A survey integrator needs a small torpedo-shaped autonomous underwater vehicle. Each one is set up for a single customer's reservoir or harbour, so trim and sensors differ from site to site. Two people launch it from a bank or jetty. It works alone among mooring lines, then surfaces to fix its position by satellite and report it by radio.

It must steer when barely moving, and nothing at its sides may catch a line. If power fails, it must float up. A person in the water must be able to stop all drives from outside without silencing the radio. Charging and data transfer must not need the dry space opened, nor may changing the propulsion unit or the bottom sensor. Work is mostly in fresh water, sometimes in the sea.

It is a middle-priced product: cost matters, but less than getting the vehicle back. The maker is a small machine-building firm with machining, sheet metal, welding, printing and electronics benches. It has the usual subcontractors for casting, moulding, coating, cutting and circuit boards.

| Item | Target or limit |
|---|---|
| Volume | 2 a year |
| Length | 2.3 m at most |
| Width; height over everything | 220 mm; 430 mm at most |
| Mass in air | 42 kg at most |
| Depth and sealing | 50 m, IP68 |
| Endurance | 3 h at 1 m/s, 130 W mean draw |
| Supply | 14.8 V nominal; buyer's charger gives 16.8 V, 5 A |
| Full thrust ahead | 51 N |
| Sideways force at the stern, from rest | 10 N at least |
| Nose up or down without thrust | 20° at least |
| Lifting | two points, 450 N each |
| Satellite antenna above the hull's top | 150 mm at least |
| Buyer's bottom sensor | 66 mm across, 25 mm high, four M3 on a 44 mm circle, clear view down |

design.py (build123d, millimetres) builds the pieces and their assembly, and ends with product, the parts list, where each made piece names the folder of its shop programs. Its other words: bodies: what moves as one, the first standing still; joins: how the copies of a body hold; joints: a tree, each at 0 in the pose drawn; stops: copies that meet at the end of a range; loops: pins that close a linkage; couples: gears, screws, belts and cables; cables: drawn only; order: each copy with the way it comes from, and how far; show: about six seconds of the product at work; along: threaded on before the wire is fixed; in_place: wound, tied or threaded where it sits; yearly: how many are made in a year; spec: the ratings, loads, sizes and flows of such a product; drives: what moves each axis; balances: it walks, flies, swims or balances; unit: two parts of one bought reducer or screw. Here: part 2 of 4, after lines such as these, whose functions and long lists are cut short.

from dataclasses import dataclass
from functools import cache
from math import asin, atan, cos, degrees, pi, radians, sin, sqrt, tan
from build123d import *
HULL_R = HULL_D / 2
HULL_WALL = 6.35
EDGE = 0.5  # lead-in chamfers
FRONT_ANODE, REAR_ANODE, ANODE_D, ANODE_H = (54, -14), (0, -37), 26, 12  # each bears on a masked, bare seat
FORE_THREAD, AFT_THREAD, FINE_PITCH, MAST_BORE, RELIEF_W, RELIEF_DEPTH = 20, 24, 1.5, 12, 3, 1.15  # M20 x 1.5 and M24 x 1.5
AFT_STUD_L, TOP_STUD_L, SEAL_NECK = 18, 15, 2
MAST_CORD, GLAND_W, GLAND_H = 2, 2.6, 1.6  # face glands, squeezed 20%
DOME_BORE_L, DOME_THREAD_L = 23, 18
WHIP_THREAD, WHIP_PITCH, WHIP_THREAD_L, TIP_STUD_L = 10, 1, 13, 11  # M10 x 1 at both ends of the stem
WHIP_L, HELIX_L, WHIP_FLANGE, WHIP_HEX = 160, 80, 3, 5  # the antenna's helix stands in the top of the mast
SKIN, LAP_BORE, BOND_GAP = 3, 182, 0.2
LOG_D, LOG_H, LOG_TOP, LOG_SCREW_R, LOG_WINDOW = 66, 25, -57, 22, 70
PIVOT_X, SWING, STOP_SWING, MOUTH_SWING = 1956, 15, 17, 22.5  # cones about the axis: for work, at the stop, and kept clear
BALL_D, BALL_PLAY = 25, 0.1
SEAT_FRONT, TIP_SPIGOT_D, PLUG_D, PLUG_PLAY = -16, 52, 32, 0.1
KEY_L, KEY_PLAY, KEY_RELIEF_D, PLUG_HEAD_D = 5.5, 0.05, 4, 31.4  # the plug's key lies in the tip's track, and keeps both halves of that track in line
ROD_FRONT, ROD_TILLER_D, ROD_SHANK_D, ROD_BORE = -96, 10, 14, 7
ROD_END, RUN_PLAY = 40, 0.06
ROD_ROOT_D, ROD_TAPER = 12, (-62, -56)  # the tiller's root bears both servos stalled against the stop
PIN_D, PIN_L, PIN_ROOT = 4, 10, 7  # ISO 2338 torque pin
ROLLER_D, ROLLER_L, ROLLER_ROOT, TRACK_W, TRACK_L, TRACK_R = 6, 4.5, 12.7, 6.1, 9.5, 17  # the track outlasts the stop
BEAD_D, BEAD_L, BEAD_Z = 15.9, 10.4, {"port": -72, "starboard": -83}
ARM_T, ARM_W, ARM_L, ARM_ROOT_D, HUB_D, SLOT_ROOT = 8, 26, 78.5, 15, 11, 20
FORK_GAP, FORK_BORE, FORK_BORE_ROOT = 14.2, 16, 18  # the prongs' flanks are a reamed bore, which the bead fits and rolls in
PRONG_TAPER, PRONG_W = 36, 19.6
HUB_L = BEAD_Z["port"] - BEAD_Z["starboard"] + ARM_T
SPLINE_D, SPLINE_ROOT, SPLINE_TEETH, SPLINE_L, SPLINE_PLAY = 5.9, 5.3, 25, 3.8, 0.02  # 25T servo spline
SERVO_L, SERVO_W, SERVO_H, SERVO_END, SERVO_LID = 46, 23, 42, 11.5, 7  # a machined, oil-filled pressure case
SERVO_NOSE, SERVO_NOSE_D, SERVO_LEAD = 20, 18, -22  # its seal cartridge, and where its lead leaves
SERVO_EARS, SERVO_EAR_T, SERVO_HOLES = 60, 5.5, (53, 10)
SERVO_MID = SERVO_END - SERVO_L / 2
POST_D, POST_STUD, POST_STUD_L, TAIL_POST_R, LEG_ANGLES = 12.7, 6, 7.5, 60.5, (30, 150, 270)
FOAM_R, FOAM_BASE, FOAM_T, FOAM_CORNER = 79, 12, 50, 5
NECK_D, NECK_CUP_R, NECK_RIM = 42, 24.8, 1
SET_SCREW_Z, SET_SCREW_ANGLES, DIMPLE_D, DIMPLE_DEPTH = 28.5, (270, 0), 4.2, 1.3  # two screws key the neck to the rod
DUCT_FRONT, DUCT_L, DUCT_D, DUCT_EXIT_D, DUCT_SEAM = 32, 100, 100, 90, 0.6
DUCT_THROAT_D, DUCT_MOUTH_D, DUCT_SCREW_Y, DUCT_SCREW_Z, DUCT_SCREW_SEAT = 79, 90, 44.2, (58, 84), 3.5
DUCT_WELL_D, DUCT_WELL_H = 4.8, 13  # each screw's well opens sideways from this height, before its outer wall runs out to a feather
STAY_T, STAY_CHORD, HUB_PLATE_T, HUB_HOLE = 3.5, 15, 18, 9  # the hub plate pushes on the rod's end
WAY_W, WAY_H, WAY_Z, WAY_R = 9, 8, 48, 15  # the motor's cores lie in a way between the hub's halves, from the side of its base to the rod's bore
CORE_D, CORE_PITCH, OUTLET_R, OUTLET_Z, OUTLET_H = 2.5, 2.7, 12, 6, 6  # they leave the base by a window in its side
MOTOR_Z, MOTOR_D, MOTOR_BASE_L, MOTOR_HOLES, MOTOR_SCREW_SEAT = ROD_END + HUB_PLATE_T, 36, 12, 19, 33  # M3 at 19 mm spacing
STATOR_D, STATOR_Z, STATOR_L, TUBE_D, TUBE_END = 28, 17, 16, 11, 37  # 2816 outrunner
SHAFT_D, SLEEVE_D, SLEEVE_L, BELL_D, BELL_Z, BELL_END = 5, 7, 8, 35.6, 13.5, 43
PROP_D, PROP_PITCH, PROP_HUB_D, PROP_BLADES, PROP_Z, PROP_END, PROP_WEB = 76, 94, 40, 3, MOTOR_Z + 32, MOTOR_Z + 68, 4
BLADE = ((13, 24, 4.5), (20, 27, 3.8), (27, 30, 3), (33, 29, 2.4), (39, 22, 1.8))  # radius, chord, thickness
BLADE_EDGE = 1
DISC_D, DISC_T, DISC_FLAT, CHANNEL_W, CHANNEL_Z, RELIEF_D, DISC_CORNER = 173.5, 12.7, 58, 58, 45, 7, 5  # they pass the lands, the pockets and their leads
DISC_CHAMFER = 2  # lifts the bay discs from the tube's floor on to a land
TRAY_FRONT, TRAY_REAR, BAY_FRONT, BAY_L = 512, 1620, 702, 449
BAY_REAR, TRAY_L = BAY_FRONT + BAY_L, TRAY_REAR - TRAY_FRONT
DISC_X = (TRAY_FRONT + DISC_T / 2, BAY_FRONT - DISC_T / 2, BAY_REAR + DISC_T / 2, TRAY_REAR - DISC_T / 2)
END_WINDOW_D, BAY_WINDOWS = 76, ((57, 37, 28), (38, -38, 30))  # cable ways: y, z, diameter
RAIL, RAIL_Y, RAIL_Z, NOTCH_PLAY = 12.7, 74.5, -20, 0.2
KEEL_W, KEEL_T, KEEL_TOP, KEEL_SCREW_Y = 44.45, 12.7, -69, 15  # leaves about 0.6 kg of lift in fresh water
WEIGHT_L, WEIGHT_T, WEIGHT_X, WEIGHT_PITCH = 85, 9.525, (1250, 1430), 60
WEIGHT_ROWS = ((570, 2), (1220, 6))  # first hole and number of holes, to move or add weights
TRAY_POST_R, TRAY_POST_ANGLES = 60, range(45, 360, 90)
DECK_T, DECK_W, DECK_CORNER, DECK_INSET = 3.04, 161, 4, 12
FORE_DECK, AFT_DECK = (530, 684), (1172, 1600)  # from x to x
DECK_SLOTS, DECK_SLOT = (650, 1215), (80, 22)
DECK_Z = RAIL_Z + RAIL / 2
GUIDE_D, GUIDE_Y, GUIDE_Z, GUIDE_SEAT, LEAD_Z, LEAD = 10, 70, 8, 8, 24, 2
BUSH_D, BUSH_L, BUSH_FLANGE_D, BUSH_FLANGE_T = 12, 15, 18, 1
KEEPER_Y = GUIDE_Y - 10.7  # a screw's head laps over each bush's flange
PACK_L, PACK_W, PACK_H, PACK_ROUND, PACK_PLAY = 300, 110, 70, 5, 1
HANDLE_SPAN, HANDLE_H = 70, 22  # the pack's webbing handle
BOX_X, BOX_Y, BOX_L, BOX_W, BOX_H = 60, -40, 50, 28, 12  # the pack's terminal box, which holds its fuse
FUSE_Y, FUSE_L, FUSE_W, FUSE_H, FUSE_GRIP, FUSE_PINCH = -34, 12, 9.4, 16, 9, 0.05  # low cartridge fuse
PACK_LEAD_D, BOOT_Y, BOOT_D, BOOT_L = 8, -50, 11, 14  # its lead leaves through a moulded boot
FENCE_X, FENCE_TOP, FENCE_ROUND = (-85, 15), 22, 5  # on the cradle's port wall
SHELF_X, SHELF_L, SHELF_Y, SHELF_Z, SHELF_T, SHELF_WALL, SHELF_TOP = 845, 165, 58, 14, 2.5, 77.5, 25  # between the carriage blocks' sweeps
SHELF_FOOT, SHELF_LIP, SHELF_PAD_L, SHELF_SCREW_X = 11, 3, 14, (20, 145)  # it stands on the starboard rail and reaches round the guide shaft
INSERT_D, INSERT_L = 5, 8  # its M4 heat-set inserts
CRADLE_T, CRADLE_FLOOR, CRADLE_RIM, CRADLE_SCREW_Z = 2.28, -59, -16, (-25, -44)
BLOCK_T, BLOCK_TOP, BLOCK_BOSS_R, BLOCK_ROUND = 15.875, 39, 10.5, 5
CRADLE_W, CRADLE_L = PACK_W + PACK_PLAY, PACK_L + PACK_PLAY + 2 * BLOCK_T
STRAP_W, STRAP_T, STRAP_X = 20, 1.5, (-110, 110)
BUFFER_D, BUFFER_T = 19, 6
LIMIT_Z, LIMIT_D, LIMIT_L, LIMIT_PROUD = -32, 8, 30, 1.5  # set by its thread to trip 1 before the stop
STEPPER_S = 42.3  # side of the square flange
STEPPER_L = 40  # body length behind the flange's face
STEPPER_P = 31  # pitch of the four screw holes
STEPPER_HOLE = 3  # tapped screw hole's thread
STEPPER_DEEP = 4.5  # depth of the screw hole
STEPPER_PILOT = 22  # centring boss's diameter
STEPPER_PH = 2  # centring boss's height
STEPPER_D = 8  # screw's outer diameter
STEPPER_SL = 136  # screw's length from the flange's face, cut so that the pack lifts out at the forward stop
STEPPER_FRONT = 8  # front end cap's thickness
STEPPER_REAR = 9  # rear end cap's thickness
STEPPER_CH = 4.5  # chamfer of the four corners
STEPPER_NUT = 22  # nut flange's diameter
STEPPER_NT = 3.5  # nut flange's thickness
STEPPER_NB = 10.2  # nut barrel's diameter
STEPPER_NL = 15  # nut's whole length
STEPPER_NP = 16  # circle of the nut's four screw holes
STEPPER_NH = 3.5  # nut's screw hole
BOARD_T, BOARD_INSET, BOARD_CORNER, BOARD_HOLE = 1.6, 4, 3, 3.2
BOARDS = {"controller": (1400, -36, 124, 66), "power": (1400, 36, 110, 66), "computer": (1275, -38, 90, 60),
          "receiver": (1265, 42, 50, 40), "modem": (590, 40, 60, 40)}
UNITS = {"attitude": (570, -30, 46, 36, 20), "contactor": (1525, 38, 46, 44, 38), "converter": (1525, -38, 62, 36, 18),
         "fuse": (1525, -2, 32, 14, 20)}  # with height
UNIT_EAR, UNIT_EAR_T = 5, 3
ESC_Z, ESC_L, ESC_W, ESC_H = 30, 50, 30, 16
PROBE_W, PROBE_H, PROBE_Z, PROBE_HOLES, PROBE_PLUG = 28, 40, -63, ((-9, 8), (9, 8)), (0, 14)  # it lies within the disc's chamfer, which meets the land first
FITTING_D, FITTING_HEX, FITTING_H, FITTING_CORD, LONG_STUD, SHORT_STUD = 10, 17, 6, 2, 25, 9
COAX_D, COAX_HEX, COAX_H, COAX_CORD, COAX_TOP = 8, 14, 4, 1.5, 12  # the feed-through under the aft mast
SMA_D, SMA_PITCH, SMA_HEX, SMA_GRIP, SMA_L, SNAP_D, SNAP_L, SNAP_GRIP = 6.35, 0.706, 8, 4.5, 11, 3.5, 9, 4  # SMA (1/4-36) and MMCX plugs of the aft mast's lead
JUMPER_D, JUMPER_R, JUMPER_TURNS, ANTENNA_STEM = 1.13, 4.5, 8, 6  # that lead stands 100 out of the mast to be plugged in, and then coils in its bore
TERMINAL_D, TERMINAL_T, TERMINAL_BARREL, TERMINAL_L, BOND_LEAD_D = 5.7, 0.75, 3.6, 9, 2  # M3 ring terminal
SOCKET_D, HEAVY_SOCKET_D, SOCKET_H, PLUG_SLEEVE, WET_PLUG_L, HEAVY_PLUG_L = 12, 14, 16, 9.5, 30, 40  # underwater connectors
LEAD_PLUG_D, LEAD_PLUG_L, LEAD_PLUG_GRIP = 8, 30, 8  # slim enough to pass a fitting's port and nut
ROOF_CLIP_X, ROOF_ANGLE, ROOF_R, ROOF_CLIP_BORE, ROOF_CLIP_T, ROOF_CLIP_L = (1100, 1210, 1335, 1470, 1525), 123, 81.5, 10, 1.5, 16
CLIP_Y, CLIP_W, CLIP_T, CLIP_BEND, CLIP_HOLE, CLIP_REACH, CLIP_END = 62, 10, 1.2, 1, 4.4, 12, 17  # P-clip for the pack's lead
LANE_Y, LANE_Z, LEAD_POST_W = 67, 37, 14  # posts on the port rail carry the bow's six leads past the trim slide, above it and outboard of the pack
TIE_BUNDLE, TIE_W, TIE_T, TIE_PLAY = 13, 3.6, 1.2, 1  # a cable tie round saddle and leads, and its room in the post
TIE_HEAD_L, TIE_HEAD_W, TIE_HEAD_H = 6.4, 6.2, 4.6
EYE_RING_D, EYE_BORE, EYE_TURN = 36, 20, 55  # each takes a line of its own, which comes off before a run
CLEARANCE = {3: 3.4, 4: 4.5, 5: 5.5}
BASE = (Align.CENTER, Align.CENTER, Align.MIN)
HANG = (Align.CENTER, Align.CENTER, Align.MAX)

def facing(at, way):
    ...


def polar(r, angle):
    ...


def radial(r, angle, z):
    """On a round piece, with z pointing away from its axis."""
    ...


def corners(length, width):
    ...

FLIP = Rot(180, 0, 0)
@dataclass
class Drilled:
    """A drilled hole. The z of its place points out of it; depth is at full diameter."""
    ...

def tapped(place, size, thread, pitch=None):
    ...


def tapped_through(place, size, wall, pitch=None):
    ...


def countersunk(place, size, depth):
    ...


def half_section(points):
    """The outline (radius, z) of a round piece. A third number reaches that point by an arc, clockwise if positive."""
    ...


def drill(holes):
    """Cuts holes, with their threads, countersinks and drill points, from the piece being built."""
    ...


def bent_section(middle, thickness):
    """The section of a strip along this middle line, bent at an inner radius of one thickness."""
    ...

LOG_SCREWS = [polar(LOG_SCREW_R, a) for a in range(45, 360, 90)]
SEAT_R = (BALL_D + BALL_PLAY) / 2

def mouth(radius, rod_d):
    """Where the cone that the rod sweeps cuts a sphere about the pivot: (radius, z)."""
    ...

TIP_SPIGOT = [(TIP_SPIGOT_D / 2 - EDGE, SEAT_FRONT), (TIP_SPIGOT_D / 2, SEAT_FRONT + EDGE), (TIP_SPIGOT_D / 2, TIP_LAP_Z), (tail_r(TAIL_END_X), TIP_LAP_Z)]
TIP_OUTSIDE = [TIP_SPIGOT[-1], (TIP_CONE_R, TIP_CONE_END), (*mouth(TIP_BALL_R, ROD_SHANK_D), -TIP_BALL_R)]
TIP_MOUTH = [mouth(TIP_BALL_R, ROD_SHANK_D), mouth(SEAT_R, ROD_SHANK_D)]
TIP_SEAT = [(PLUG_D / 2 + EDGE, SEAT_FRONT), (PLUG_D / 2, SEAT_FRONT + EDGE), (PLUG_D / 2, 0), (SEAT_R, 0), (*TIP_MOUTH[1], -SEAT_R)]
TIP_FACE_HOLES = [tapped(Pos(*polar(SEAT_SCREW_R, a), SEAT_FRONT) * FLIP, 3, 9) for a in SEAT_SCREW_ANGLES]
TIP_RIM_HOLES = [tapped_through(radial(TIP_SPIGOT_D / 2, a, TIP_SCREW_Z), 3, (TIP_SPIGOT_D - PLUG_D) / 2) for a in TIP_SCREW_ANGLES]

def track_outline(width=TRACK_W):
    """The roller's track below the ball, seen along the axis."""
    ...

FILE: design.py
def make_tail_tip():
    with BuildPart() as tip:
        revolve(half_section([*TIP_SPIGOT, *TIP_OUTSIDE[1:], TIP_MOUTH[1], (SEAT_R, 0, SEAT_R), *TIP_SEAT[2::-1]]))
        extrude(Pos(0, 0, SEAT_FRONT) * track_outline(), amount=TRACK_L - SEAT_FRONT, mode=Mode.SUBTRACT)
        drill(TIP_FACE_HOLES + TIP_RIM_HOLES)
    return tip.part


PLUG_R = (PLUG_D - PLUG_PLAY) / 2
PLUG_THROAT = (mouth(SEAT_R, ROD_ROOT_D)[0], -mouth(SEAT_R, ROD_ROOT_D)[1])
KEY_Z, COLLAR_R, PLUG_HEAD_L = SEAT_FRONT + KEY_L, TRACK_R + TRACK_W / 2 + 0.2, KEY_L + 0.3
PLUG_OUTSIDE = [(PLUG_R - EDGE, 0), (PLUG_R, -EDGE), (PLUG_R, KEY_Z), (COLLAR_R, KEY_Z), (COLLAR_R, SEAT_FRONT)]
PLUG_SEAT = [(SEAT_R, 0), (*PLUG_THROAT, SEAT_R)]
PLUG_MOUTH = [(PLUG_THROAT[0] + (PLUG_THROAT[1] - SEAT_FRONT) * tan(radians(MOUTH_SWING)), SEAT_FRONT), PLUG_THROAT]


def plug_head_outline():
    """What is left of the plug's collar: the key, with a relief at each side of its root."""
    width = TRACK_W - KEY_PLAY
    with BuildSketch() as sketch:
        Circle(PLUG_HEAD_D / 2)
        add(track_outline(width))
        with Locations(*[(side * (width + KEY_RELIEF_D) / 2, -PLUG_HEAD_D / 2) for side in (-1, 1)]):
            Circle(KEY_RELIEF_D / 2, mode=Mode.SUBTRACT)
    return sketch.sketch


def make_seat_plug():
    with BuildPart() as plug:
        revolve(half_section([*PLUG_OUTSIDE[::-1], *PLUG_SEAT, PLUG_MOUTH[0]]))
        with BuildSketch(Plane.XY.offset(SEAT_FRONT)):
            Circle(COLLAR_R + 1)
            add(plug_head_outline(), mode=Mode.SUBTRACT)
        extrude(amount=PLUG_HEAD_L, mode=Mode.SUBTRACT)
        extrude(track_outline(), amount=-TRACK_L, mode=Mode.SUBTRACT)
    return plug.part


TILLER_R, SHANK_R = (ROD_TILLER_D - RUN_PLAY) / 2, (ROD_SHANK_D - RUN_PLAY) / 2
ROD_TILLER = [(TILLER_R - EDGE, ROD_FRONT), (TILLER_R, ROD_FRONT + EDGE), (TILLER_R, ROD_TAPER[0]), (ROD_ROOT_D / 2, ROD_TAPER[1]),
              (ROD_ROOT_D / 2, -sqrt(BALL_D ** 2 - ROD_ROOT_D ** 2) / 2), (BALL_D / 2, 0, -BALL_D / 2)]
ROD_SHANK = [(BALL_D / 2, 0), (SHANK_R, sqrt(BALL_D ** 2 / 4 - SHANK_R ** 2), -BALL_D / 2), (SHANK_R, ROD_END - EDGE), (SHANK_R - EDGE, ROD_END)]
ROD_HOLES = [Drilled(radial(BALL_D / 2, 270, 0), PIN_D - 0.02, BALL_D / 2 - PIN_ROOT + 0.7, reamed=True),
             *[Drilled(radial(SHANK_R, a, SET_SCREW_Z), DIMPLE_D, DIMPLE_DEPTH) for a in SET_SCREW_ANGLES]]
SET_SCREW_TIP = SHANK_R - DIMPLE_DEPTH - 0.35  # on the dimple's cone


def make_control_rod():
    with BuildPart() as rod:
        revolve(half_section([*ROD_TILLER, *ROD_SHANK[1:], (ROD_BORE / 2, ROD_END), (ROD_BORE / 2, ROD_FRONT)]))
        drill(ROD_HOLES)
    return rod.part


ROLLER_BORE = PIN_D + 0.03


def make_torque_roller():
    with BuildPart() as roller:
        Cylinder(ROLLER_D / 2, ROLLER_L, align=BASE)
        Hole(ROLLER_BORE / 2)
    return roller.part


BEAD_RIM = sqrt(BEAD_D ** 2 - BEAD_L ** 2) / 2
BEAD_OUTSIDE = [(BEAD_RIM, BEAD_L / 2), (BEAD_RIM, -BEAD_L / 2, BEAD_D / 2)]


def make_bead():
    with BuildPart() as bead:
        revolve(half_section([*BEAD_OUTSIDE, (ROD_TILLER_D / 2, -BEAD_L / 2), (ROD_TILLER_D / 2, BEAD_L / 2)]))
    return bead.part


def spline_points(play=0):
    return [polar((SPLINE_ROOT if k % 2 else SPLINE_D) / 2 + play, k * 180 / SPLINE_TEETH) for k in range(2 * SPLINE_TEETH)]


def fork_bore(start):
    """Along the arm, from this far out."""
    return Drilled(facing((-start, 0, ARM_T / 2), (-1, 0, 0)), FORK_BORE, start - FORK_BORE_ROOT, reamed=True)


def arm_outline():
    lean = degrees(asin((ARM_W - ARM_ROOT_D) / 2 / SLOT_ROOT))
    x, y = polar(ARM_ROOT_D / 2, 90 - lean)
    knee = x - (ARM_W / 2 - y) / tan(radians(lean))
    with BuildSketch() as sketch:
        Circle(ARM_ROOT_D / 2)
        side = [(x, y), (knee, ARM_W / 2), (PRONG_TAPER - ARM_L, ARM_W / 2), (-ARM_L, PRONG_W / 2)]
        Polygon(*side, *[(x, -y) for x, y in side[::-1]], align=None)
    return sketch.sketch


def make_slotted_arm():
    with BuildPart() as arm:
        extrude(arm_outline(), amount=ARM_T)
        Cylinder(HUB_D / 2, HUB_L, align=BASE)
        drill([fork_bore(ARM_L)])
        with BuildSketch():
            with Locations((-SLOT_ROOT - ARM_L / 2, 0)):
                SlotCenterToCenter(ARM_L, FORK_GAP)
        extrude(amount=ARM_T, mode=Mode.SUBTRACT)
        with BuildSketch():
            Polygon(*spline_points(SPLINE_PLAY), align=None)
        extrude(amount=HUB_L, mode=Mode.SUBTRACT)
    return arm.part


def foam_outline():
    with BuildSketch() as sketch:
        Circle(FOAM_R)
        with Locations((0, FOAM_BASE)):
            Rectangle(2 * FOAM_R, FOAM_R, align=(Align.CENTER, Align.MIN), mode=Mode.INTERSECT)
        fillet(sketch.vertices().group_by(Axis.Y)[0], FOAM_CORNER)
    return sketch.sketch


FOAM_HOLES = [Drilled(Pos(*polar(TAIL_POST_R, a), FOAM_T), POST_D + 0.3, FOAM_T) for a in LEG_ANGLES[:2]]


def make_foam_block():
    with BuildPart() as foam:
        extrude(foam_outline(), amount=FOAM_T)
        drill(FOAM_HOLES)
    return foam.part


# ======== Thruster

NECK_FRONT = sqrt(NECK_CUP_R ** 2 - (NECK_D / 2 - NECK_RIM) ** 2)
NECK_PILOT_Z = sqrt(NECK_CUP_R ** 2 - ROD_SHANK_D ** 2 / 4)
NECK_INSIDE = [(NECK_D / 2 - NECK_RIM, NECK_FRONT), (ROD_SHANK_D / 2, NECK_PILOT_Z, -NECK_CUP_R), (ROD_SHANK_D / 2, ROD_END)]
MOTOR_SCREWS = corners(MOTOR_HOLES, MOTOR_HOLES)
NECK_COUNTERBORE = 6.2
SET_SCREW_HOLES = [tapped_through(radial(NECK_D / 2, a, SET_SCREW_Z), 4, (NECK_D - ROD_SHANK_D) / 2) for a in SET_SCREW_ANGLES]


def make_neck():
    with BuildPart() as neck:
        revolve(half_section([*NECK_INSIDE, (NECK_D / 2, ROD_END), (NECK_D / 2, NECK_FRONT)]))
        with Locations(*[(*at, MOTOR_SCREW_SEAT) for at in MOTOR_SCREWS]):
            Cylinder(NECK_COUNTERBORE / 2, MOTOR_SCREW_SEAT, align=HANG, mode=Mode.SUBTRACT)
            Hole(CLEARANCE[3] / 2)
        drill(SET_SCREW_HOLES)
    return neck.part


def make_duct_half():
    """The upper half; the lower one is the same, turned about the axis."""
    front, end, r, hub_end = DUCT_FRONT, DUCT_FRONT + DUCT_L, DUCT_D / 2, MOTOR_Z + MOTOR_BASE_L
    throat = DUCT_THROAT_D / 2
    with BuildPart() as duct:
        with BuildSketch(Plane.XZ):
            with BuildLine():
                Spline((DUCT_MOUTH_D / 2, front), (r, front + 16), tangents=((1, 0), (0, 1)))
                Spline((r, front + 16), (r - 1.5, end - 25), (DUCT_EXIT_D / 2, end), tangents=((0, 1), (-0.3, 1)))
                Polyline((DUCT_EXIT_D / 2, end), (DUCT_EXIT_D / 2 - 2.5, end), (throat, end - 35), (throat, front + 20))
                Spline((throat, front + 20), (DUCT_MOUTH_D / 2, front), tangents=((0, -1), (1, 0)))
            make_face()
        revolve()
        with Locations((0, 0, ROD_END)):
            Cylinder(NECK_D / 2, hub_end - ROD_END, align=BASE)
        for angle in (45, 135):  # stator arms
            with BuildSketch(Plane((0, 0, hub_end - STAY_CHORD / 2 - 0.5), x_dir=(0, 0, 1), z_dir=(*polar(1, angle), 0))):
                Ellipse(STAY_CHORD / 2, STAY_T / 2)
            extrude(amount=throat + 4)
        with Locations((0, 0, MOTOR_Z)):
            Cylinder(MOTOR_D / 2 + BOND_GAP, MOTOR_BASE_L, align=BASE, mode=Mode.SUBTRACT)
            Hole(HUB_HOLE / 2)
            with Locations(*MOTOR_SCREWS):
                Hole(CLEARANCE[3] / 2, HUB_PLATE_T)
        with BuildSketch(Plane.XZ):  # the way for the motor's cores, to either side
            with Locations((0, WAY_Z)):
                Rectangle(NECK_D + 2, WAY_H)
            with Locations(*[(side * (WAY_R + WAY_H / 2), WAY_Z) for side in (-1, 1)]):
                Rectangle(WAY_H, hub_end, align=(Align.CENTER, Align.MIN))
        extrude(amount=WAY_W / 2, both=True, mode=Mode.SUBTRACT)
        split(bisect_by=Plane.ZX, keep=Keep.TOP)
        with BuildSketch(Plane.XZ):  # the seam's rebate
            with BuildLine():
                seam = Spline((r - DUCT_SEAM, front + 16), (r - 1.5 - DUCT_SEAM, end - 25), (DUCT_EXIT_D / 2 - DUCT_SEAM, end), tangents=((0, 1), (-0.3, 1)))
                Polyline(seam @ 1, (r + 1, end), (r + 1, front), (r - DUCT_SEAM, front), seam @ 0)
            make_face()
            mirror(about=Plane.YZ)
        extrude(amount=DUCT_SEAM, both=True, mode=Mode.SUBTRACT)
        with Locations(*[facing((DUCT_SCREW_Y, DUCT_SCREW_SEAT, z), (0, 1, 0)) for z in DUCT_SCREW_Z]):
            Cylinder(DUCT_WELL_D / 2, r, align=BASE, mode=Mode.SUBTRACT)
            Hole(1.25, DUCT_SCREW_SEAT)
        with Locations(*[(DUCT_SCREW_Y, DUCT_WELL_H, z) for z in DUCT_SCREW_Z]):
            Box(r, r, DUCT_WELL_D, align=(Align.MIN, Align.MIN, Align.CENTER), mode=Mode.SUBTRACT)
        with Locations(*[facing((-DUCT_SCREW_Y, 0, z), (0, -1, 0)) for z in DUCT_SCREW_Z]):
            Hole(0.85, 8)
    return duct.part


PROP_SCREWS = [(side * MOTOR_HOLES / 2, 0) for side in (-1, 1)]


def make_propeller():
    front, seat, r = MOTOR_Z + BELL_Z + 1, MOTOR_Z + BELL_END, PROP_HUB_D / 2
    with BuildPart() as blade:
        for radius, chord, thick in BLADE:
            with BuildSketch(Plane.YZ.offset(radius) * Pos(0, PROP_Z) * Rot(0, 0, degrees(atan(PROP_PITCH / (2 * pi * radius))))):
                with BuildLine():
                    a, b = chord / 2, BLADE_EDGE / 2
                    ThreePointArc((-a, b), (0, thick / 2), (a, b))
                    Line((a, b), (a, -b))
                    ThreePointArc((a, -b), (0, -thick / 2), (-a, -b))
                    Line((-a, -b), (-a, b))
                make_face()
        loft()
        Cylinder(PROP_D / 2, PROP_END, align=BASE, mode=Mode.INTERSECT)
    with BuildPart() as propeller:
        revolve(half_section([(0, front), (r, front), (r, seat + 2), (4, PROP_END, -32), (0, PROP_END)]))
        with PolarLocations(0, PROP_BLADES):
            add(blade.part)
        with Locations((0, 0, seat)):
            Cylinder(BELL_D / 2 + BOND_GAP, seat, align=HANG, mode=Mode.SUBTRACT)
        with Locations(*[(*at, seat + PROP_WEB) for at in PROP_SCREWS]):
            Cylinder(NECK_COUNTERBORE / 2, PROP_END - seat, align=BASE, mode=Mode.SUBTRACT)
            Hole(CLEARANCE[3] / 2, PROP_WEB)
    return propeller.part


# ======== Tray: the discs lie about z = 0, with y up

RAIL_FACE = RAIL_Y - RAIL / 2
DISC_RELIEFS = [*[(side * (RAIL_FACE + RELIEF_D / 2), RAIL_Z + up * (RAIL + NOTCH_PLAY) / 2) for side in (-1, 1) for up in (-1, 1)],
                *[(side * (KEEL_W + NOTCH_PLAY) / 2, KEEL_TOP - RELIEF_D / 2) for side in (-1, 1)]]
DISC_EDGE_HOLES = [*[tapped(facing((side * RAIL_FACE, RAIL_Z, 0), (side, 0, 0)), 4, 14) for side in (-1, 1)],
                   *[tapped(facing((side * KEEL_SCREW_Y, KEEL_TOP, 0), (0, -1, 0)), 5, 14) for side in (-1, 1)]]
DISC_FACE = Pos(0, 0, DISC_T / 2)
PROBE_SCREWS = [(x, PROBE_Z + y) for x, y in PROBE_HOLES]
END_DISC_HOLES = [*[Drilled(DISC_FACE * Pos(*polar(TRAY_POST_R, a)), CLEARANCE[4], DISC_T) for a in TRAY_POST_ANGLES],
                  *[tapped(DISC_FACE * Pos(*at), 3, 8) for at in PROBE_SCREWS]]
STEPPER_SCREWS = [(x, LEAD_Z + y) for x, y in corners(STEPPER_P, STEPPER_P)]
BAY_DISC_HOLES = [*[Drilled(DISC_FACE * Pos(*at), CLEARANCE[3], DISC_T) for at in STEPPER_SCREWS],
                  tapped_through(DISC_FACE * Pos(0, LIMIT_Z), LIMIT_D, DISC_T, 1)]
END_DISC_WINDOWS = [(0, 0, END_WINDOW_D)]
BAY_DISC_WINDOWS = [(0, LEAD_Z, STEPPER_PILOT + 0.2), *[(side * y, z, d) for side in (-1, 1) for y, z, d in BAY_WINDOWS]]
GUIDES = [(side * GUIDE_Y, GUIDE_Z) for side in (-1, 1)]
GUIDE_SEAT_D = GUIDE_D + 0.05


def disc_outline():
    with BuildSketch() as sketch:
        Circle(DISC_D / 2)
        with Locations((0, DISC_FLAT)):
            Rectangle(DISC_D, DISC_D, align=(Align.CENTER, Align.MIN), mode=Mode.SUBTRACT)
        with Locations((0, CHANNEL_Z)):
            RectangleRounded(CHANNEL_W, DISC_D, DISC_CORNER, align=(Align.CENTER, Align.MIN), mode=Mode.SUBTRACT)
        with Locations((0, KEEL_TOP)):
            Rectangle(KEEL_W + NOTCH_PLAY, DISC_D, align=(Align.CENTER, Align.MAX), mode=Mode.SUBTRACT)
        with Locations(*[(side * (RAIL_FACE + RAIL), RAIL_Z) for side in (-1, 1)]):
            Rectangle(2 * RAIL, RAIL + NOTCH_PLAY, mode=Mode.SUBTRACT)
        with Locations(*DISC_RELIEFS):
            Circle(RELIEF_D / 2, mode=Mode.SUBTRACT)
    return sketch.sketch


def make_disc(windows, holes, seats=()):
    with BuildPart() as disc:
        extrude(disc_outline(), amount=DISC_T / 2, both=True)
        for side in (-1, 1):
            r, face = DISC_D / 2, side * DISC_T / 2
            revolve(half_section([(r - DISC_CHAMFER, face), (r + 1, face), (r + 1, face - side * (DISC_CHAMFER + 1))]), mode=Mode.SUBTRACT)
        for y, z, d in windows:
            with Locations((y, z)):
                Hole(d / 2)
        for at in seats:
            with Locations(DISC_FACE * Pos(*at)):
                Hole(GUIDE_SEAT_D / 2, GUIDE_SEAT)
        drill(holes)
    return disc.part


def make_end_disc():
    return make_disc(END_DISC_WINDOWS, END_DISC_HOLES + DISC_EDGE_HOLES)


def make_bay_disc():
    return make_disc(BAY_DISC_WINDOWS, BAY_DISC_HOLES + DISC_EDGE_HOLES, GUIDES)


def deck_screws(deck):
    start, end = deck[0] + DECK_INSET, deck[1] - DECK_INSET
    return [start, (start + end) / 2, end] if end - start > 200 else [start, end]


DECK_SCREW_X = deck_screws(FORE_DECK) + deck_screws(AFT_DECK)
RAIL_HOLES = [*[countersunk(facing((x - TRAY_FRONT, RAIL / 2, 0), (0, 1, 0)), 4, RAIL) for x in DISC_X],
              *[tapped_through(Pos(x - TRAY_FRONT, 0, RAIL / 2), 4, RAIL) for x in DECK_SCREW_X],
              *[Drilled(Pos(SHELF_X + x - TRAY_FRONT, 0, RAIL / 2), CLEARANCE[4], RAIL + 0.5) for x in SHELF_SCREW_X]]


def make_rail():
    """The starboard rail; the port one is the same, turned over about its length."""
    with BuildPart() as rail:
        Box(TRAY_L, RAIL, RAIL, align=(Align.MIN, Align.CENTER, Align.CENTER))
        drill(RAIL_HOLES)
    return rail.part


KEEL_HOLES = [countersunk(Pos(x - TRAY_FRONT, side * KEEL_SCREW_Y, -KEEL_T) * FLIP, 5, KEEL_T) for x in DISC_X for side in (-1, 1)]
WEIGHT_STATIONS = [countersunk(Pos(x + k * WEIGHT_PITCH - TRAY_FRONT, 0, -KEEL_T) * FLIP, 5, KEEL_T) for x, count in WEIGHT_ROWS for k in range(count)]


def make_keel():
    """Ballast of brass, which leaves the compass alone."""
    with BuildPart() as keel:
        Box(TRAY_L, KEEL_W, KEEL_T, align=(Align.MIN, Align.CENTER, Align.MAX))
        drill(KEEL_HOLES + WEIGHT_STATIONS)
    return keel.part


WEIGHT_HOLES = [tapped_through(Pos(side * WEIGHT_PITCH / 2, 0) * FLIP, 5, WEIGHT_T) for side in (-1, 1)]


def make_trim_weight():
    with BuildPart() as weight:
        Box(WEIGHT_L, KEEL_W, WEIGHT_T, align=BASE)
        drill(WEIGHT_HOLES)
    return weight.part


def board_holes(name):
    length, width = BOARDS[name][2:]
    return corners(length - 2 * BOARD_INSET, width - 2 * BOARD_INSET)


STANDOFFS = [(x + dx, y + dy) for name, (x, y, *_) in BOARDS.items() for dx, dy in board_holes(name)]
UNIT_SCREWS = [(x + side * (length / 2 + UNIT_EAR), y) for x, y, length, *_ in UNITS.values() for side in (-1, 1)]


def deck_outline(deck):
    """x is the vehicle's."""
    with BuildSketch() as sketch:
        with Locations((sum(deck) / 2, 0)):
            RectangleRounded(deck[1] - deck[0], DECK_W, DECK_CORNER)
        with Locations(*[(x, side * RAIL_Y) for x in deck_screws(deck) for side in (-1, 1)]):
            Circle(CLEARANCE[4] / 2, mode=Mode.SUBTRACT)
        for x in DECK_SLOTS:
            if deck[0] < x < deck[1]:
                with Locations((x, 0)):
                    SlotOverall(*DECK_SLOT, rotation=90, mode=Mode.SUBTRACT)
    return sketch.sketch


def deck_holes(deck):
    return [tapped_through(Pos(x, y, DECK_T), 3, DECK_T) for x, y in STANDOFFS + UNIT_SCREWS if deck[0] < x < deck[1]]


def make_deck(deck):
    with BuildPart() as plate:
        extrude(deck_outline(deck), amount=DECK_T)
        drill(deck_holes(deck))
    return plate.part


def make_forward_deck():
    return make_deck(FORE_DECK)


def make_aft_deck():
    return make_deck(AFT_DECK)


# ======== Trim slide

BLOCK_X = (CRADLE_L - BLOCK_T) / 2
CRADLE_MIDDLE = [(side * (CRADLE_W + CRADLE_T) / 2, z) for side in (-1, 1) for z in (CRADLE_FLOOR - CRADLE_T / 2, CRADLE_RIM)[::side]]
CRADLE_SCREWS = [facing((end * BLOCK_X, side * (CRADLE_W / 2 + CRADLE_T), z), (0, side, 0)) for side in (-1, 1) for end in (-1, 1) for z in CRADLE_SCREW_Z]


def fence_outline():
    """It stands on y = 0, the rim of the cradle."""
    with BuildSketch() as sketch:
        with Locations((FENCE_X[0], 0)):
            Rectangle(FENCE_X[1] - FENCE_X[0], FENCE_TOP - CRADLE_RIM, align=(Align.MIN, Align.MIN))
        fillet(sketch.vertices().group_by(Axis.Y)[-1], FENCE_ROUND)
    return sketch.sketch


def make_cradle():
    with BuildPart() as cradle:
        extrude(Plane.YZ * bent_section(CRADLE_MIDDLE, CRADLE_T), amount=CRADLE_L / 2, both=True)
        extrude(Plane.XZ.offset(CRADLE_W / 2) * Pos(0, CRADLE_RIM) * fence_outline(), amount=CRADLE_T)
        with Locations(*CRADLE_SCREWS):
            Hole(CLEARANCE[4] / 2, CRADLE_T)
    return cradle.part


BLOCK_FACE = Pos(0, 0, BLOCK_T / 2)
NUT_SCREWS = [(x, LEAD_Z + y) for x, y in (polar(STEPPER_NP / 2, a) for a in range(0, 360, 90))]
KEEPERS = [(side * KEEPER_Y, GUIDE_Z) for side in (-1, 1)]
BLOCK_HOLES = [Drilled(BLOCK_FACE * Pos(0, LEAD_Z), STEPPER_NB + 0.2, BLOCK_T), tapped_through(BLOCK_FACE * Pos(0, LIMIT_Z), 5, BLOCK_T),
               *[tapped_through(BLOCK_FACE * Pos(*at), 3, BLOCK_T) for at in NUT_SCREWS + KEEPERS]]
BLOCK_EDGE_HOLES = [tapped(facing((side * CRADLE_W / 2, z, 0), (side, 0, 0)), 4, 11) for side in (-1, 1) for z in CRADLE_SCREW_Z]

BLOCK_WINDOWS = [(side * 24, -24, 28) for side in (-1, 1)]


def block_outline():
    with BuildSketch() as sketch:
        with Locations((0, CRADLE_FLOOR)):
            Rectangle(CRADLE_W, GUIDE_Z - CRADLE_FLOOR, align=(Align.CENTER, Align.MIN))
        with Locations((0, GUIDE_Z)):
            SlotCenterToCenter(2 * GUIDE_Y, 2 * BLOCK_BOSS_R)
        with Locations((0, (GUIDE_Z + BLOCK_TOP) / 2)):
            Rectangle(2 * (BLOCK_TOP - LEAD_Z), BLOCK_TOP - GUIDE_Z)
        fillet([v for v in sketch.vertices() if abs(v.X) < GUIDE_Y - 1], BLOCK_ROUND)
    return sketch.sketch


def make_carriage_block():
    with BuildPart() as block:
        extrude(block_outline(), amount=BLOCK_T / 2, both=True)
        with Locations(*GUIDES):
            Hole(BUSH_D / 2)
        for y, z, d in BLOCK_WINDOWS:
            with Locations((y, z)):
                Hole(d / 2)
        drill(BLOCK_HOLES + BLOCK_EDGE_HOLES)
    return block.part


RAIL_EDGE, CLIP_X = RAIL_Y + RAIL / 2, SHELF_L - SHELF_PAD_L / 2
SHELF_FEET = [Pos(x, RAIL_Y, DECK_Z) * FLIP for x in SHELF_SCREW_X]
SHELF_INSERTS = [*SHELF_FEET, Pos(CLIP_X, CLIP_Y + CLIP_REACH, SHELF_TOP)]
LEAD_POST_X, LEAD_POST_FOOT = [SHELF_X + x for x in SHELF_SCREW_X], Pos(0, RAIL_Y, DECK_Z) * FLIP  # both rails have the same holes


def make_lead_shelf():
    """Carries the standing run of the pack's lead, and keeps its loop off the hull. y and z are the vehicle's."""
    foot, floor, lip = DECK_Z + SHELF_FOOT, SHELF_Z + SHELF_T, RAIL_EDGE + SHELF_LIP
    with BuildPart() as shelf:
        with BuildSketch(Plane.YZ) as section:
            Polygon((RAIL_FACE, DECK_Z), (RAIL_EDGE, DECK_Z), (RAIL_EDGE, DECK_Z - SHELF_LIP), (lip, DECK_Z - SHELF_LIP), (lip, foot), (RAIL_EDGE, SHELF_Z),
                    (RAIL_EDGE, SHELF_TOP), (SHELF_WALL, SHELF_TOP), (SHELF_WALL, floor), (SHELF_Y, floor), (SHELF_Y, SHELF_Z), (SHELF_WALL, SHELF_Z),
                    (SHELF_WALL, foot), (RAIL_FACE, foot), align=None)
            fillet([v for v in section.vertices() if v.Y > SHELF_Z + EDGE], 1)
        extrude(amount=SHELF_L)
        with BuildSketch(Plane.XY.offset(SHELF_Z)):  # pad for the lead's clip
            with Locations((CLIP_X, SHELF_Y)):
                Rectangle(SHELF_PAD_L, RAIL_EDGE - SHELF_Y, align=(Align.CENTER, Align.MIN))
        extrude(amount=SHELF_TOP - SHELF_Z)
        with Locations(*SHELF_INSERTS):
            Cylinder(INSERT_D / 2, SHELF_FOOT, align=HANG, mode=Mode.SUBTRACT)
    return shelf.part


def make_lead_post():
    """It has the shelf's foot, and stands turned round on the port rail. y runs outboard, and z is the vehicle's."""
    foot, lip, r = DECK_Z + SHELF_FOOT, RAIL_EDGE + SHELF_LIP, TIE_BUNDLE / 2
    with BuildPart() as post:
        with BuildSketch(Plane.YZ):
            with Locations((LANE_Y, LANE_Z)):  # saddle
                Circle(r)
                Rectangle(TIE_BUNDLE, r, align=(Align.CENTER, Align.MIN), mode=Mode.SUBTRACT)
            Polygon((RAIL_FACE, DECK_Z), (RAIL_EDGE, DECK_Z), (RAIL_EDGE, DECK_Z - SHELF_LIP), (lip, DECK_Z - SHELF_LIP), (lip, foot), (RAIL_EDGE, SHELF_Z),
                    (LANE_Y + r, LANE_Z), (LANE_Y, LANE_Z), (SHELF_WALL, SHELF_Z), (SHELF_WALL, foot), (RAIL_FACE, foot), align=None)
        extrude(amount=LEAD_POST_W / 2, both=True)
        with BuildSketch(Plane.YZ):  # the tie's way under the saddle
            with Locations((LANE_Y, LANE_Z)):
                Circle(r + TIE_T + TIE_PLAY)
                Circle(r, mode=Mode.SUBTRACT)
        extrude(amount=(TIE_W + TIE_PLAY) / 2, both=True, mode=Mode.SUBTRACT)
        with Locations(LEAD_POST_FOOT):
            Cylinder(INSERT_D / 2, SHELF_FOOT, align=HANG, mode=Mode.SUBTRACT)
    return post.part


def make_insert():
    with BuildPart() as insert:
        Cylinder(INSERT_D / 2, INSERT_L, align=HANG)
        Hole(2)
    return insert.part


def buffer_outline():
    with BuildSketch() as sketch:
        Circle(BUFFER_D / 2)
        Circle(GUIDE_D / 2 - 0.1, mode=Mode.SUBTRACT)
    return sketch.sketch


def make_rubber_stop():
    with BuildPart() as stop:
        extrude(buffer_outline(), amount=BUFFER_T)
    return stop.part


# ======== Circuit boards, drawn bare

def make_board(length, width, holes):
    with BuildPart() as board:
        with BuildSketch():
            RectangleRounded(length, width, BOARD_CORNER)
            with Locations(*holes):
                Circle(BOARD_HOLE / 2, mode=Mode.SUBTRACT)
        extrude(amount=BOARD_T)
    return board.part


def make_controller_board():
    return make_board(*BOARDS["controller"][2:], board_holes("controller"))


def make_power_board():
    return make_board(*BOARDS["power"][2:], board_holes("power"))


def make_leak_probe():
    return make_board(PROBE_W, PROBE_H, PROBE_HOLES)


# ======== Bought units

def make_module(name, parts):
    """A bought board with its chips and sockets: (x, y, length, width, height)."""
    with BuildPart() as module:
        add(make_board(*BOARDS[name][2:], board_holes(name)))
        for x, y, *size in parts:
            with Locations((x, y, BOARD_T)):
                Box(*size, align=BASE)
    return module.part


def make_computer():
    return make_module("computer", [(-5, 0, 22, 22, 9), (35, -12, 18, 15, 14), (35, 10, 18, 15, 14), (-8, -25, 51, 5, 8), (-25, 24, 9, 7, 8)])


def make_receiver():
    return make_module("receiver", [(0, 0, 17, 22, 3), (-17, 0, 7, 7, 8), (18, 0, 5, 12, 8)])


def make_modem():
    return make_module("modem", [(0, 0, 30, 26, 4), (-22, 0, 7, 7, 8), (23, 0, 5, 12, 8)])


def make_cased_unit(length, width, height, sockets):
    """A case on a base plate with two ears, and sockets on its lid."""
    with BuildPart() as unit:
        with BuildSketch():
            RectangleRounded(length + 4 * UNIT_EAR, width, 3)
            with Locations(*[(side * (length / 2 + UNIT_EAR), 0) for side in (-1, 1)]):
                Circle(CLEARANCE[3] / 2, mode=Mode.SUBTRACT)
        extrude(amount=UNIT_EAR_T)
        with BuildSketch():
            RectangleRounded(length, width, 2)
        extrude(amount=height - 4)
        with Locations(*[(*at, height - 4) for at in sockets]):
            Box(8, 8, 4, align=BASE)
    return unit.part


def make_attitude_unit():
    return make_cased_unit(*UNITS["attitude"][2:], [(15, 0)])


def make_contactor():
    return make_cased_unit(*UNITS["contactor"][2:], [(-15, 12), (15, 12), (-15, -12), (15, -12)])


def make_servo_converter():
    return make_cased_unit(*UNITS["converter"][2:], [(0, 10), *corners(44, 20)])


def make_servo_fuse():
    return make_cased_unit(*UNITS["fuse"][2:], [(-11, 0), (11, 0)])


def make_speed_controller():
    return make_cased_unit(ESC_L, ESC_W, ESC_H, [(-17, 0), (0, 0), (17, 0)])


BOOT_X = BOX_X - BOX_L / 2 - BOOT_L


def make_battery():
    with BuildPart() as pack:
        Box(PACK_L, PACK_W, PACK_H, align=BASE)
        fillet(pack.edges(), PACK_ROUND)
        with BuildSketch(Plane.YZ):  # handle
            with Locations((0, PACK_H)):
                SlotOverall(HANDLE_SPAN, 2 * HANDLE_H)
                SlotOverall(HANDLE_SPAN - 2 * STRAP_T, 2 * (HANDLE_H - STRAP_T), mode=Mode.SUBTRACT)
        extrude(amount=STRAP_W / 2, both=True)
        with BuildSketch(Plane.XY.offset(PACK_H - PACK_ROUND)):  # terminal box
            with Locations((BOX_X, BOX_Y)):
                RectangleRounded(BOX_L, BOX_W, 2)
        extrude(amount=PACK_ROUND + BOX_H)
        with Locations((BOX_X, FUSE_Y, PACK_H + BOX_H)):
            Box(FUSE_L, FUSE_W - FUSE_PINCH, FUSE_GRIP, align=HANG, mode=Mode.SUBTRACT)
        with BuildSketch(Plane.YZ.offset(BOOT_X)):  # the lead's boot
            with Locations((BOOT_Y, PACK_H + BOX_H / 2)):
                Circle(BOOT_D / 2)
        extrude(amount=2 * BOOT_L)
    return pack.part


def make_pack_fuse():
    with BuildPart() as fuse:
        Box(FUSE_L, FUSE_W, FUSE_H, align=BASE)
        chamfer(fuse.edges().group_by(Axis.Z)[0], EDGE)
    return fuse.part


def make_strap():
    with BuildPart() as strap:
        with BuildSketch():
            with Locations((0, CRADLE_FLOOR + (PACK_H - CRADLE_T) / 2)):
                RectangleRounded(CRADLE_W + 2 * (CRADLE_T + STRAP_T), PACK_H + CRADLE_T + 2 * STRAP_T, 2 * CRADLE_T + STRAP_T)
                RectangleRounded(CRADLE_W + 2 * CRADLE_T, PACK_H + CRADLE_T, 2 * CRADLE_T, mode=Mode.SUBTRACT)
        extrude(amount=STRAP_W / 2, both=True)
    return strap.part


def make_stepper_caps():
    with BuildPart() as caps:
        with Locations((0, 0, -STEPPER_FRONT / 2)):
            Box(STEPPER_S, STEPPER_S, STEPPER_FRONT)
        with Locations((0, 0, STEPPER_REAR / 2 - STEPPER_L)):
            Box(STEPPER_S, STEPPER_S, STEPPER_REAR)
        chamfer(caps.edges().filter_by(Axis.Z), STEPPER_CH)
        with Locations((0, 0, STEPPER_PH / 2)):
            Cylinder(STEPPER_PILOT / 2, STEPPER_PH)
        with Locations((0, 0, STEPPER_PH)):
            Hole(STEPPER_D / 2 + 0.1, STEPPER_PH + STEPPER_FRONT - 1)
        with Locations(*[(x, y, 0) for x in (-STEPPER_P / 2, STEPPER_P / 2) for y in (-STEPPER_P / 2, STEPPER_P / 2)]):
            Hole(STEPPER_HOLE / 2, STEPPER_DEEP)
        with Locations(*[(x, y, -STEPPER_L + 0.6) for x in (-STEPPER_P / 2, STEPPER_P / 2) for y in (-STEPPER_P / 2, STEPPER_P / 2)]):
            Cylinder((STEPPER_S - STEPPER_P) / 4, 1.2, mode=Mode.SUBTRACT)  # the case screws' heads lie in these
        with Locations((0, -STEPPER_S / 2, STEPPER_REAR * 0.6 - STEPPER_L)):
            Box(16, 12, 5, mode=Mode.SUBTRACT)  # socket for the leads' plug
        with Locations(*[Location((2 * k - 5, -STEPPER_S / 2 + 3.5, STEPPER_REAR * 0.6 - STEPPER_L), (90, 0, 0)) for k in range(6)]):
            Cylinder(0.3, 5.5)  # its six pins
    return caps.part


def make_stepper_stator():
    with BuildPart() as stator:
        with Locations((0, 0, (STEPPER_REAR - STEPPER_L - STEPPER_FRONT) / 2)):
            Box(STEPPER_S, STEPPER_S, STEPPER_L - STEPPER_FRONT - STEPPER_REAR)
        chamfer(stator.edges().filter_by(Axis.Z), STEPPER_CH)
    return stator.part


def make_stepper_screw():
    low = 1.2 - STEPPER_FRONT
    with BuildPart() as screw:
        with Locations((0, 0, (STEPPER_SL + low) / 2)):
            Cylinder(STEPPER_D / 2, STEPPER_SL - low)
        chamfer(screw.edges().group_by(Axis.Z)[-1], 0.8)
    return screw.part


def make_stepper_nut():
    mid = (STEPPER_SL + STEPPER_PH) / 2
    with BuildPart() as nut:
        with Locations((0, 0, mid)):
            Cylinder(STEPPER_NB / 2, STEPPER_NL)
        with Locations((0, 0, mid + STEPPER_NL / 2 - 1.5 - STEPPER_NT / 2)):
            Cylinder(STEPPER_NUT / 2, STEPPER_NT)
            with PolarLocations(STEPPER_NP / 2, 4):
                Cylinder(STEPPER_NH / 2, STEPPER_NT, mode=Mode.SUBTRACT)
        with Locations((0, 0, mid)):
            Cylinder(STEPPER_D / 2 + 0.05, STEPPER_NL, mode=Mode.SUBTRACT)
    return nut.part


def make_guide_shaft():
    with BuildPart() as shaft:
        Cylinder(GUIDE_D / 2, BAY_L + 2 * GUIDE_SEAT - 0.4)
        chamfer(shaft.edges().filter_by(GeomType.CIRCLE), EDGE)
    return shaft.part


def make_bush():
    bore, end = GUIDE_D / 2 + 0.03, BUSH_FLANGE_T - BUSH_L
    with BuildPart() as bush:
        revolve(half_section([(bore, BUSH_FLANGE_T), (BUSH_FLANGE_D / 2, BUSH_FLANGE_T), (BUSH_FLANGE_D / 2, 0), (BUSH_D / 2, 0),
                              (BUSH_D / 2, end + 0.8), (BUSH_D / 2 - EDGE, end), (bore, end)]))
    return bush.part


def make_cable_bush():
    with BuildPart() as bush:
        revolve(half_section([(3.05, 8), (ROD_BORE / 2 + 0.1, 8), (ROD_BORE / 2 + 0.1, 0), (4.75, 0), (4.75, -2), (3.8, -2), (3.05, -1.25, 0.75)]))
    return bush.part


def make_limit_switch():
    with BuildPart() as switch:
        Cylinder(LIMIT_D / 2, LIMIT_L, align=HANG)
        chamfer(switch.edges().filter_by(GeomType.CIRCLE), EDGE)
    return switch.part


def make_servo_case():
    """z = 0 is the mounting face, on top of its flange."""
    with BuildPart() as case:
        for length, width, top, depth in ((SERVO_EARS, SERVO_W - 5, 0, SERVO_EAR_T), (SERVO_L, SERVO_W, 0, SERVO_H - SERVO_LID - EDGE),
                                          (SERVO_L - 1, SERVO_W - 1, 0, SERVO_H), (SERVO_L, SERVO_W, SERVO_LID - SERVO_H, SERVO_LID)):  # flange, body, seam, lid
            with BuildSketch(Plane.XY.offset(top)):
                with Locations((SERVO_MID, 0)):
                    RectangleRounded(length, width, 3)
            extrude(amount=-depth)
        with Locations((SERVO_MID, 0)):
            with GridLocations(*SERVO_HOLES, 2, 2):
                Hole(1.5)
        Cylinder(SERVO_NOSE_D / 2, SERVO_NOSE - 1, align=BASE)  # seal cartridge
        chamfer(case.edges().group_by(Axis.Z)[-1], EDGE)
        with Locations((0, 0, SERVO_NOSE)):
            Hole(4.05, SERVO_NOSE - 4)
    return case.part


def make_servo_output():
    with BuildPart() as output:
        Cylinder(4, SERVO_NOSE - 4.1, align=HANG)
        with BuildSketch():
            Polygon(*spline_points(), align=None)
        extrude(amount=SPLINE_L)
        with Locations((0, 0, SPLINE_L)):
            Hole(1.5, 7)
    return output.part


def make_motor_stator():
    """Base, bearing tube and nine wound teeth; z = 0 is the mounting face."""
    with BuildPart() as stator:
        Cylinder(MOTOR_D / 2, MOTOR_BASE_L, align=BASE)
        Cylinder(TUBE_D / 2, TUBE_END, align=BASE)
        with BuildSketch(Plane.XY.offset(STATOR_Z)):
            Circle(STATOR_D / 2)
            Circle(STATOR_D / 2 - 1.2, mode=Mode.SUBTRACT)
            with PolarLocations(STATOR_D / 2, 9, start_angle=20):
                Rectangle(4, 2, mode=Mode.SUBTRACT)
        extrude(amount=STATOR_L)
        with Locations((0, 0, STATOR_Z + STATOR_L / 2)):
            Cylinder(7.5, STATOR_L)
            with PolarLocations(10, 9):
                Box(6, 4.6, STATOR_L + 4)  # windings
        Hole(SLEEVE_D / 2)
        Hole(7, MOTOR_BASE_L - 2)
        with Locations((OUTLET_R, 0, OUTLET_Z)):  # where its three cores come out of the potting
            Box(MOTOR_D, WAY_W, OUTLET_H, align=(Align.MIN, Align.CENTER, Align.CENTER), mode=Mode.SUBTRACT)
        with Locations(*MOTOR_SCREWS):
            Hole(1.5, 7)
    return stator.part


def make_motor_sleeve():
    bore = SHAFT_D / 2 + 0.03
    with BuildPart() as sleeve:
        revolve(half_section([(bore, 1), (TUBE_D / 2, 1), (TUBE_D / 2, 0), (SLEEVE_D / 2, 0), (SLEEVE_D / 2, -SLEEVE_L), (bore, -SLEEVE_L)]))
    return sleeve.part


def make_motor_rotor():
    """Bell with twelve magnets, shaft and the collar that takes thrust astern."""
    floor, collar = TUBE_END + 1.1, MOTOR_BASE_L - 3.1
    with BuildPart() as rotor:
        revolve(half_section([(0, BELL_END), (BELL_D / 2, BELL_END), (BELL_D / 2, BELL_Z), (BELL_D / 2 - 1.3, BELL_Z), (BELL_D / 2 - 1.3, floor),
                              (SHAFT_D / 2, floor), (SHAFT_D / 2, collar), (5, collar), (5, collar - 5), (0, collar - 5)]))
        with Locations((0, 0, STATOR_Z + STATOR_L / 2)):
            with PolarLocations(STATOR_D / 2 + 1.6, 12):
                Box(2.2, 6, STATOR_L)
        with Locations(*[(*at, BELL_END) for at in PROP_SCREWS]):
            Hole(1.5, BELL_END - floor)
    return rotor.part


def make_doppler_log():
    with BuildPart() as log:
        Cylinder(LOG_D / 2, LOG_H, align=HANG)
        chamfer(log.edges().group_by(Axis.Z)[0], 4)
        with Locations((0, 0, -LOG_H)):
            with PolarLocations(15, 4):
                Hole(9, 1)  # the four transducers
        with Locations(*LOG_SCREWS):
            Hole(1.5, 7)
    return log.part


def seal_groove(size, cord):
    """Cuts a face groove for an O-ring round a stud, upward from z = 0."""
    with BuildSketch() as sketch:
        Circle(size / 2 + 1.3 * cord)
        Circle(size / 2, mode=Mode.SUBTRACT)
    extrude(sketch.sketch, amount=0.8 * cord, mode=Mode.SUBTRACT)


def make_fitting(length, crown, size=FITTING_D, across=FITTING_HEX, head=FITTING_H, cord=FITTING_CORD):
    with BuildPart() as fitting:
        with BuildSketch():
            RegularPolygon(across / 2, 6, major_radius=False)
        extrude(amount=head)
        Cylinder(crown[0] / 2, crown[1], align=BASE)
        chamfer(fitting.edges().group_by(Axis.Z)[-1], 1)
        Cylinder(size / 2, length, align=HANG)
        seal_groove(size, cord)
    return fitting.part


def make_wet_socket(barrel):
    return make_fitting(LONG_STUD, (barrel, SOCKET_H))


def make_wet_plug(barrel, length, lead):
    """A locking sleeve that screws on to the socket's barrel, a body and a boot; z = 0 is the socket's face."""
    r, end = barrel / 2, length - PLUG_SLEEVE
    with BuildPart() as plug:
        revolve(half_section([(0, 0), (r, 0), (r, -PLUG_SLEEVE), (r + 2.5, -PLUG_SLEEVE), (r + 2.5, 4), (r + 1, 4), (r + 1, end - 8),
                              (lead / 2 + 1.5, end), (lead / 2, end), (lead / 2, end - 6), (0, end - 6)]))
    return plug.part


def make_coaxial_feed():
    return make_fitting(SHORT_STUD, (SMA_D, COAX_TOP), COAX_D, COAX_HEX, COAX_H, COAX_CORD)


def make_sma_plug():
    """z = 0 is the face of its socket."""
    with BuildPart() as plug:
        with BuildSketch(Plane.XY.offset(-SMA_GRIP)):
            RegularPolygon(SMA_HEX / 2, 6, major_radius=False)
        extrude(amount=SMA_HEX)
        Cylinder(SMA_D / 2, SMA_GRIP, align=HANG, mode=Mode.SUBTRACT)
        Cylinder(SNAP_D / 2, SMA_L, align=BASE)  # ferrule
    return plug.part


def make_snap_plug():
    with BuildPart() as plug:
        Cylinder(SNAP_D / 2, SNAP_L, align=HANG)
        chamfer(plug.edges().filter_by(GeomType.CIRCLE), 0.3)
    return plug.part


def make_ring_terminal():
    """The wire leaves along x."""
    barrel = TERMINAL_L / 2
    with BuildPart() as terminal:
        with BuildSketch():
            Circle(TERMINAL_D / 2)
            Rectangle(barrel + 1, 0.8 * TERMINAL_BARREL, align=(Align.MIN, Align.CENTER))
            Circle(BOARD_HOLE / 2, mode=Mode.SUBTRACT)
        extrude(amount=TERMINAL_T)
        with BuildSketch(Plane.YZ.offset(barrel)):
            with Locations((0, TERMINAL_BARREL / 2 + 0.1)):
                Circle(TERMINAL_BARREL / 2)
                Circle(TERMINAL_BARREL / 2 - TERMINAL_T, mode=Mode.SUBTRACT)
        extrude(amount=barrel)
    return terminal.part


def make_relief_valve():
    with BuildPart() as valve:
        add(make_fitting(LONG_STUD, (16, 22)))
        with Locations(Pos(0, 0, -LONG_STUD) * FLIP):
            Hole(3, LONG_STUD + FITTING_H)  # up to the poppet, which is drawn shut
        with Locations(*[radial(8, a, 14) for a in range(0, 360, 90)]):
            Hole(2.5, 3)  # outlets
    return valve.part


def make_depth_sensor():
    return make_fitting(LONG_STUD, (12, 11))


def make_socket():
    return make_fitting(SHORT_STUD, (15, 20))


def make_power_switch():
    return make_fitting(SHORT_STUD, (15.5, 16))


def make_key_switch():
    return make_fitting(SHORT_STUD, (13, 16))


def make_lead_plug():
    bore, r, middle = 2.25, LEAD_PLUG_D / 2, LEAD_PLUG_L / 2
    half = [(0, LEAD_PLUG_GRIP), (bore, LEAD_PLUG_GRIP), (bore, 0), (r - 1, 0), (r - EDGE, 5), (r - EDGE, middle - 4), (r, middle - 4)]
    with BuildPart() as plug:
        revolve(half_section([*half, *[(x, LEAD_PLUG_L - z) for x, z in half[::-1]]]))
    return plug.part


def make_roof_clip():
    """About the hull's axis; its taped foot takes the tube's curve."""
    roof = HULL_R - HULL_WALL
    with BuildPart() as clip:
        with BuildSketch():
            Circle(roof)
            Circle(roof - ROOF_CLIP_T, mode=Mode.SUBTRACT)
            Rectangle(roof, ROOF_CLIP_L, align=(Align.MIN, Align.CENTER), mode=Mode.INTERSECT)
            with Locations((ROOF_R, 0)):
                Circle(ROOF_CLIP_BORE / 2 + ROOF_CLIP_T)
                Circle(ROOF_CLIP_BORE / 2, mode=Mode.SUBTRACT)
        extrude(amount=ROOF_CLIP_L / 2, both=True)
    return clip.part


CLIP_AXIS, CLIP_TOP = PACK_LEAD_D / 2 + CLIP_T, 2 * CLIP_T + 0.2


def make_p_clip():
    r, b, upper = CLIP_AXIS - CLIP_T / 2, CLIP_BEND + CLIP_T / 2, CLIP_TOP - CLIP_T / 2  # to the middle of the band: loop, bend and upper leg
    fall = degrees(asin((CLIP_AXIS - upper - b) / (r + b)))
    knee = polar(r + b, fall)[0]
    with BuildPart() as band:
        with BuildLine(Plane.XZ) as path:
            Line((CLIP_END, CLIP_T / 2), (0, CLIP_T / 2))
            CenterArc((0, CLIP_AXIS), r, -90, -270 - fall)
            CenterArc((knee, upper + b), b, 180 - fall, 90 + fall)
            Line((knee, upper), (CLIP_END, upper))
        with BuildSketch(Plane((CLIP_END, 0, CLIP_T / 2), x_dir=(0, 1, 0), z_dir=(-1, 0, 0))):
            Rectangle(CLIP_W, CLIP_T)
        sweep(path=path.line)
        with Locations((CLIP_REACH, 0, CLIP_TOP)):
            Hole(CLIP_HOLE / 2)
        fillet(band.edges().filter_by(Axis.Z).group_by(Axis.X)[-1], 0.4 * CLIP_W)
    return band.part


def make_cable_tie():
    """Closed round the y axis, with its tail cut off."""
    r = TIE_BUNDLE / 2
    with BuildPart() as tie:
        with Locations((-r - TIE_T / 2, 0, -r - TIE_HEAD_H / 2)):
            Box(TIE_HEAD_L, TIE_HEAD_W, TIE_HEAD_H)
            fillet(tie.edges().filter_by(Axis.Z), TIE_HEAD_L / 5)
            fillet(tie.faces().sort_by(Axis.Z)[0].edges(), TIE_T / 3)
            Box(TIE_T * 2, TIE_W + 0.6, TIE_HEAD_H, mode=Mode.SUBTRACT)  # the slot for the tail
            Box(TIE_T, TIE_W, TIE_HEAD_H)  # the tail, cut flush
        with BuildSketch(Plane.XZ):  # the strap leaves the head sideways and comes back down into it
            Circle(r + TIE_T)
            with Locations((-(r + TIE_T) / 2, -(r + TIE_T) / 2)):
                Rectangle(r + TIE_T, r + TIE_T)
            Circle(r, mode=Mode.SUBTRACT)
            with Locations((-r / 2, -r / 2)):
                Rectangle(r, r, mode=Mode.SUBTRACT)
        extrude(amount=TIE_W / 2, both=True)
    return tie.part


def make_vent_plug():
    with BuildPart() as plug:
        Cylinder(7, 3, align=BASE)
        Cylinder(5, 8, align=HANG)
        hex_socket(5, 3, 5)
    return plug.part


def make_washer(bore, outside, thickness):
    with BuildPart() as washer:
        Cylinder(outside / 2, thickness, align=BASE)
        Hole(bore / 2)
    return washer.part


def make_anode():
    return make_washer(CLEARANCE[5], ANODE_D, ANODE_H)


def make_radio_antenna():
    """A potted helix on a coaxial stem; its foot seals the mast's bore."""
    with BuildPart() as antenna:
        with BuildSketch():
            RegularPolygon(6.5, 6, major_radius=False)
        extrude(amount=-WHIP_FLANGE - WHIP_HEX)
        Cylinder(FITTING_HEX / 2, WHIP_FLANGE, align=HANG)
        with BuildSketch():
            Circle(WHIP_THREAD / 2 + GLAND_W)
            Circle(WHIP_THREAD / 2, mode=Mode.SUBTRACT)
        extrude(amount=-GLAND_H, mode=Mode.SUBTRACT)
        Cylinder(WHIP_THREAD / 2, 10, align=BASE)  # M10 x 1
        Cylinder(3, WHIP_L, align=BASE)
        with Locations((0, 0, WHIP_L)):
            Cylinder(4, HELIX_L, align=HANG)
    return antenna.part


def make_satellite_antenna():
    """A patch with a foam pad on top, on a stem that sits in the mast."""
    with BuildPart() as antenna:
        Cylinder(10.5, DOME_BORE_L - TOP_STUD_L, align=BASE)
        chamfer(antenna.edges().group_by(Axis.Z)[-1], 1)
        Cylinder(MAST_BORE / 2 - 0.1, ANTENNA_STEM, align=HANG)
        with Locations(Pos(0, 0, -ANTENNA_STEM) * FLIP):
            Hole(SNAP_D / 2, SNAP_GRIP)  # MMCX socket
    return antenna.part


def make_eye_bolt():
    """DIN 580 M8."""
    wire = (EYE_RING_D - EYE_BORE) / 2
    with BuildPart() as bolt:
        revolve(half_section([(0, -13), (3.25, -13), (4, -12.25), (4, 0), (10, 0), (10, 2.7), (2.2, 6), (0, 6)]))
        with Locations(Location((0, 0, EYE_RING_D / 2), (90, 0, 0))):
            Torus((EYE_RING_D - wire) / 2, wire / 2 - 0.01)
    return bolt.part
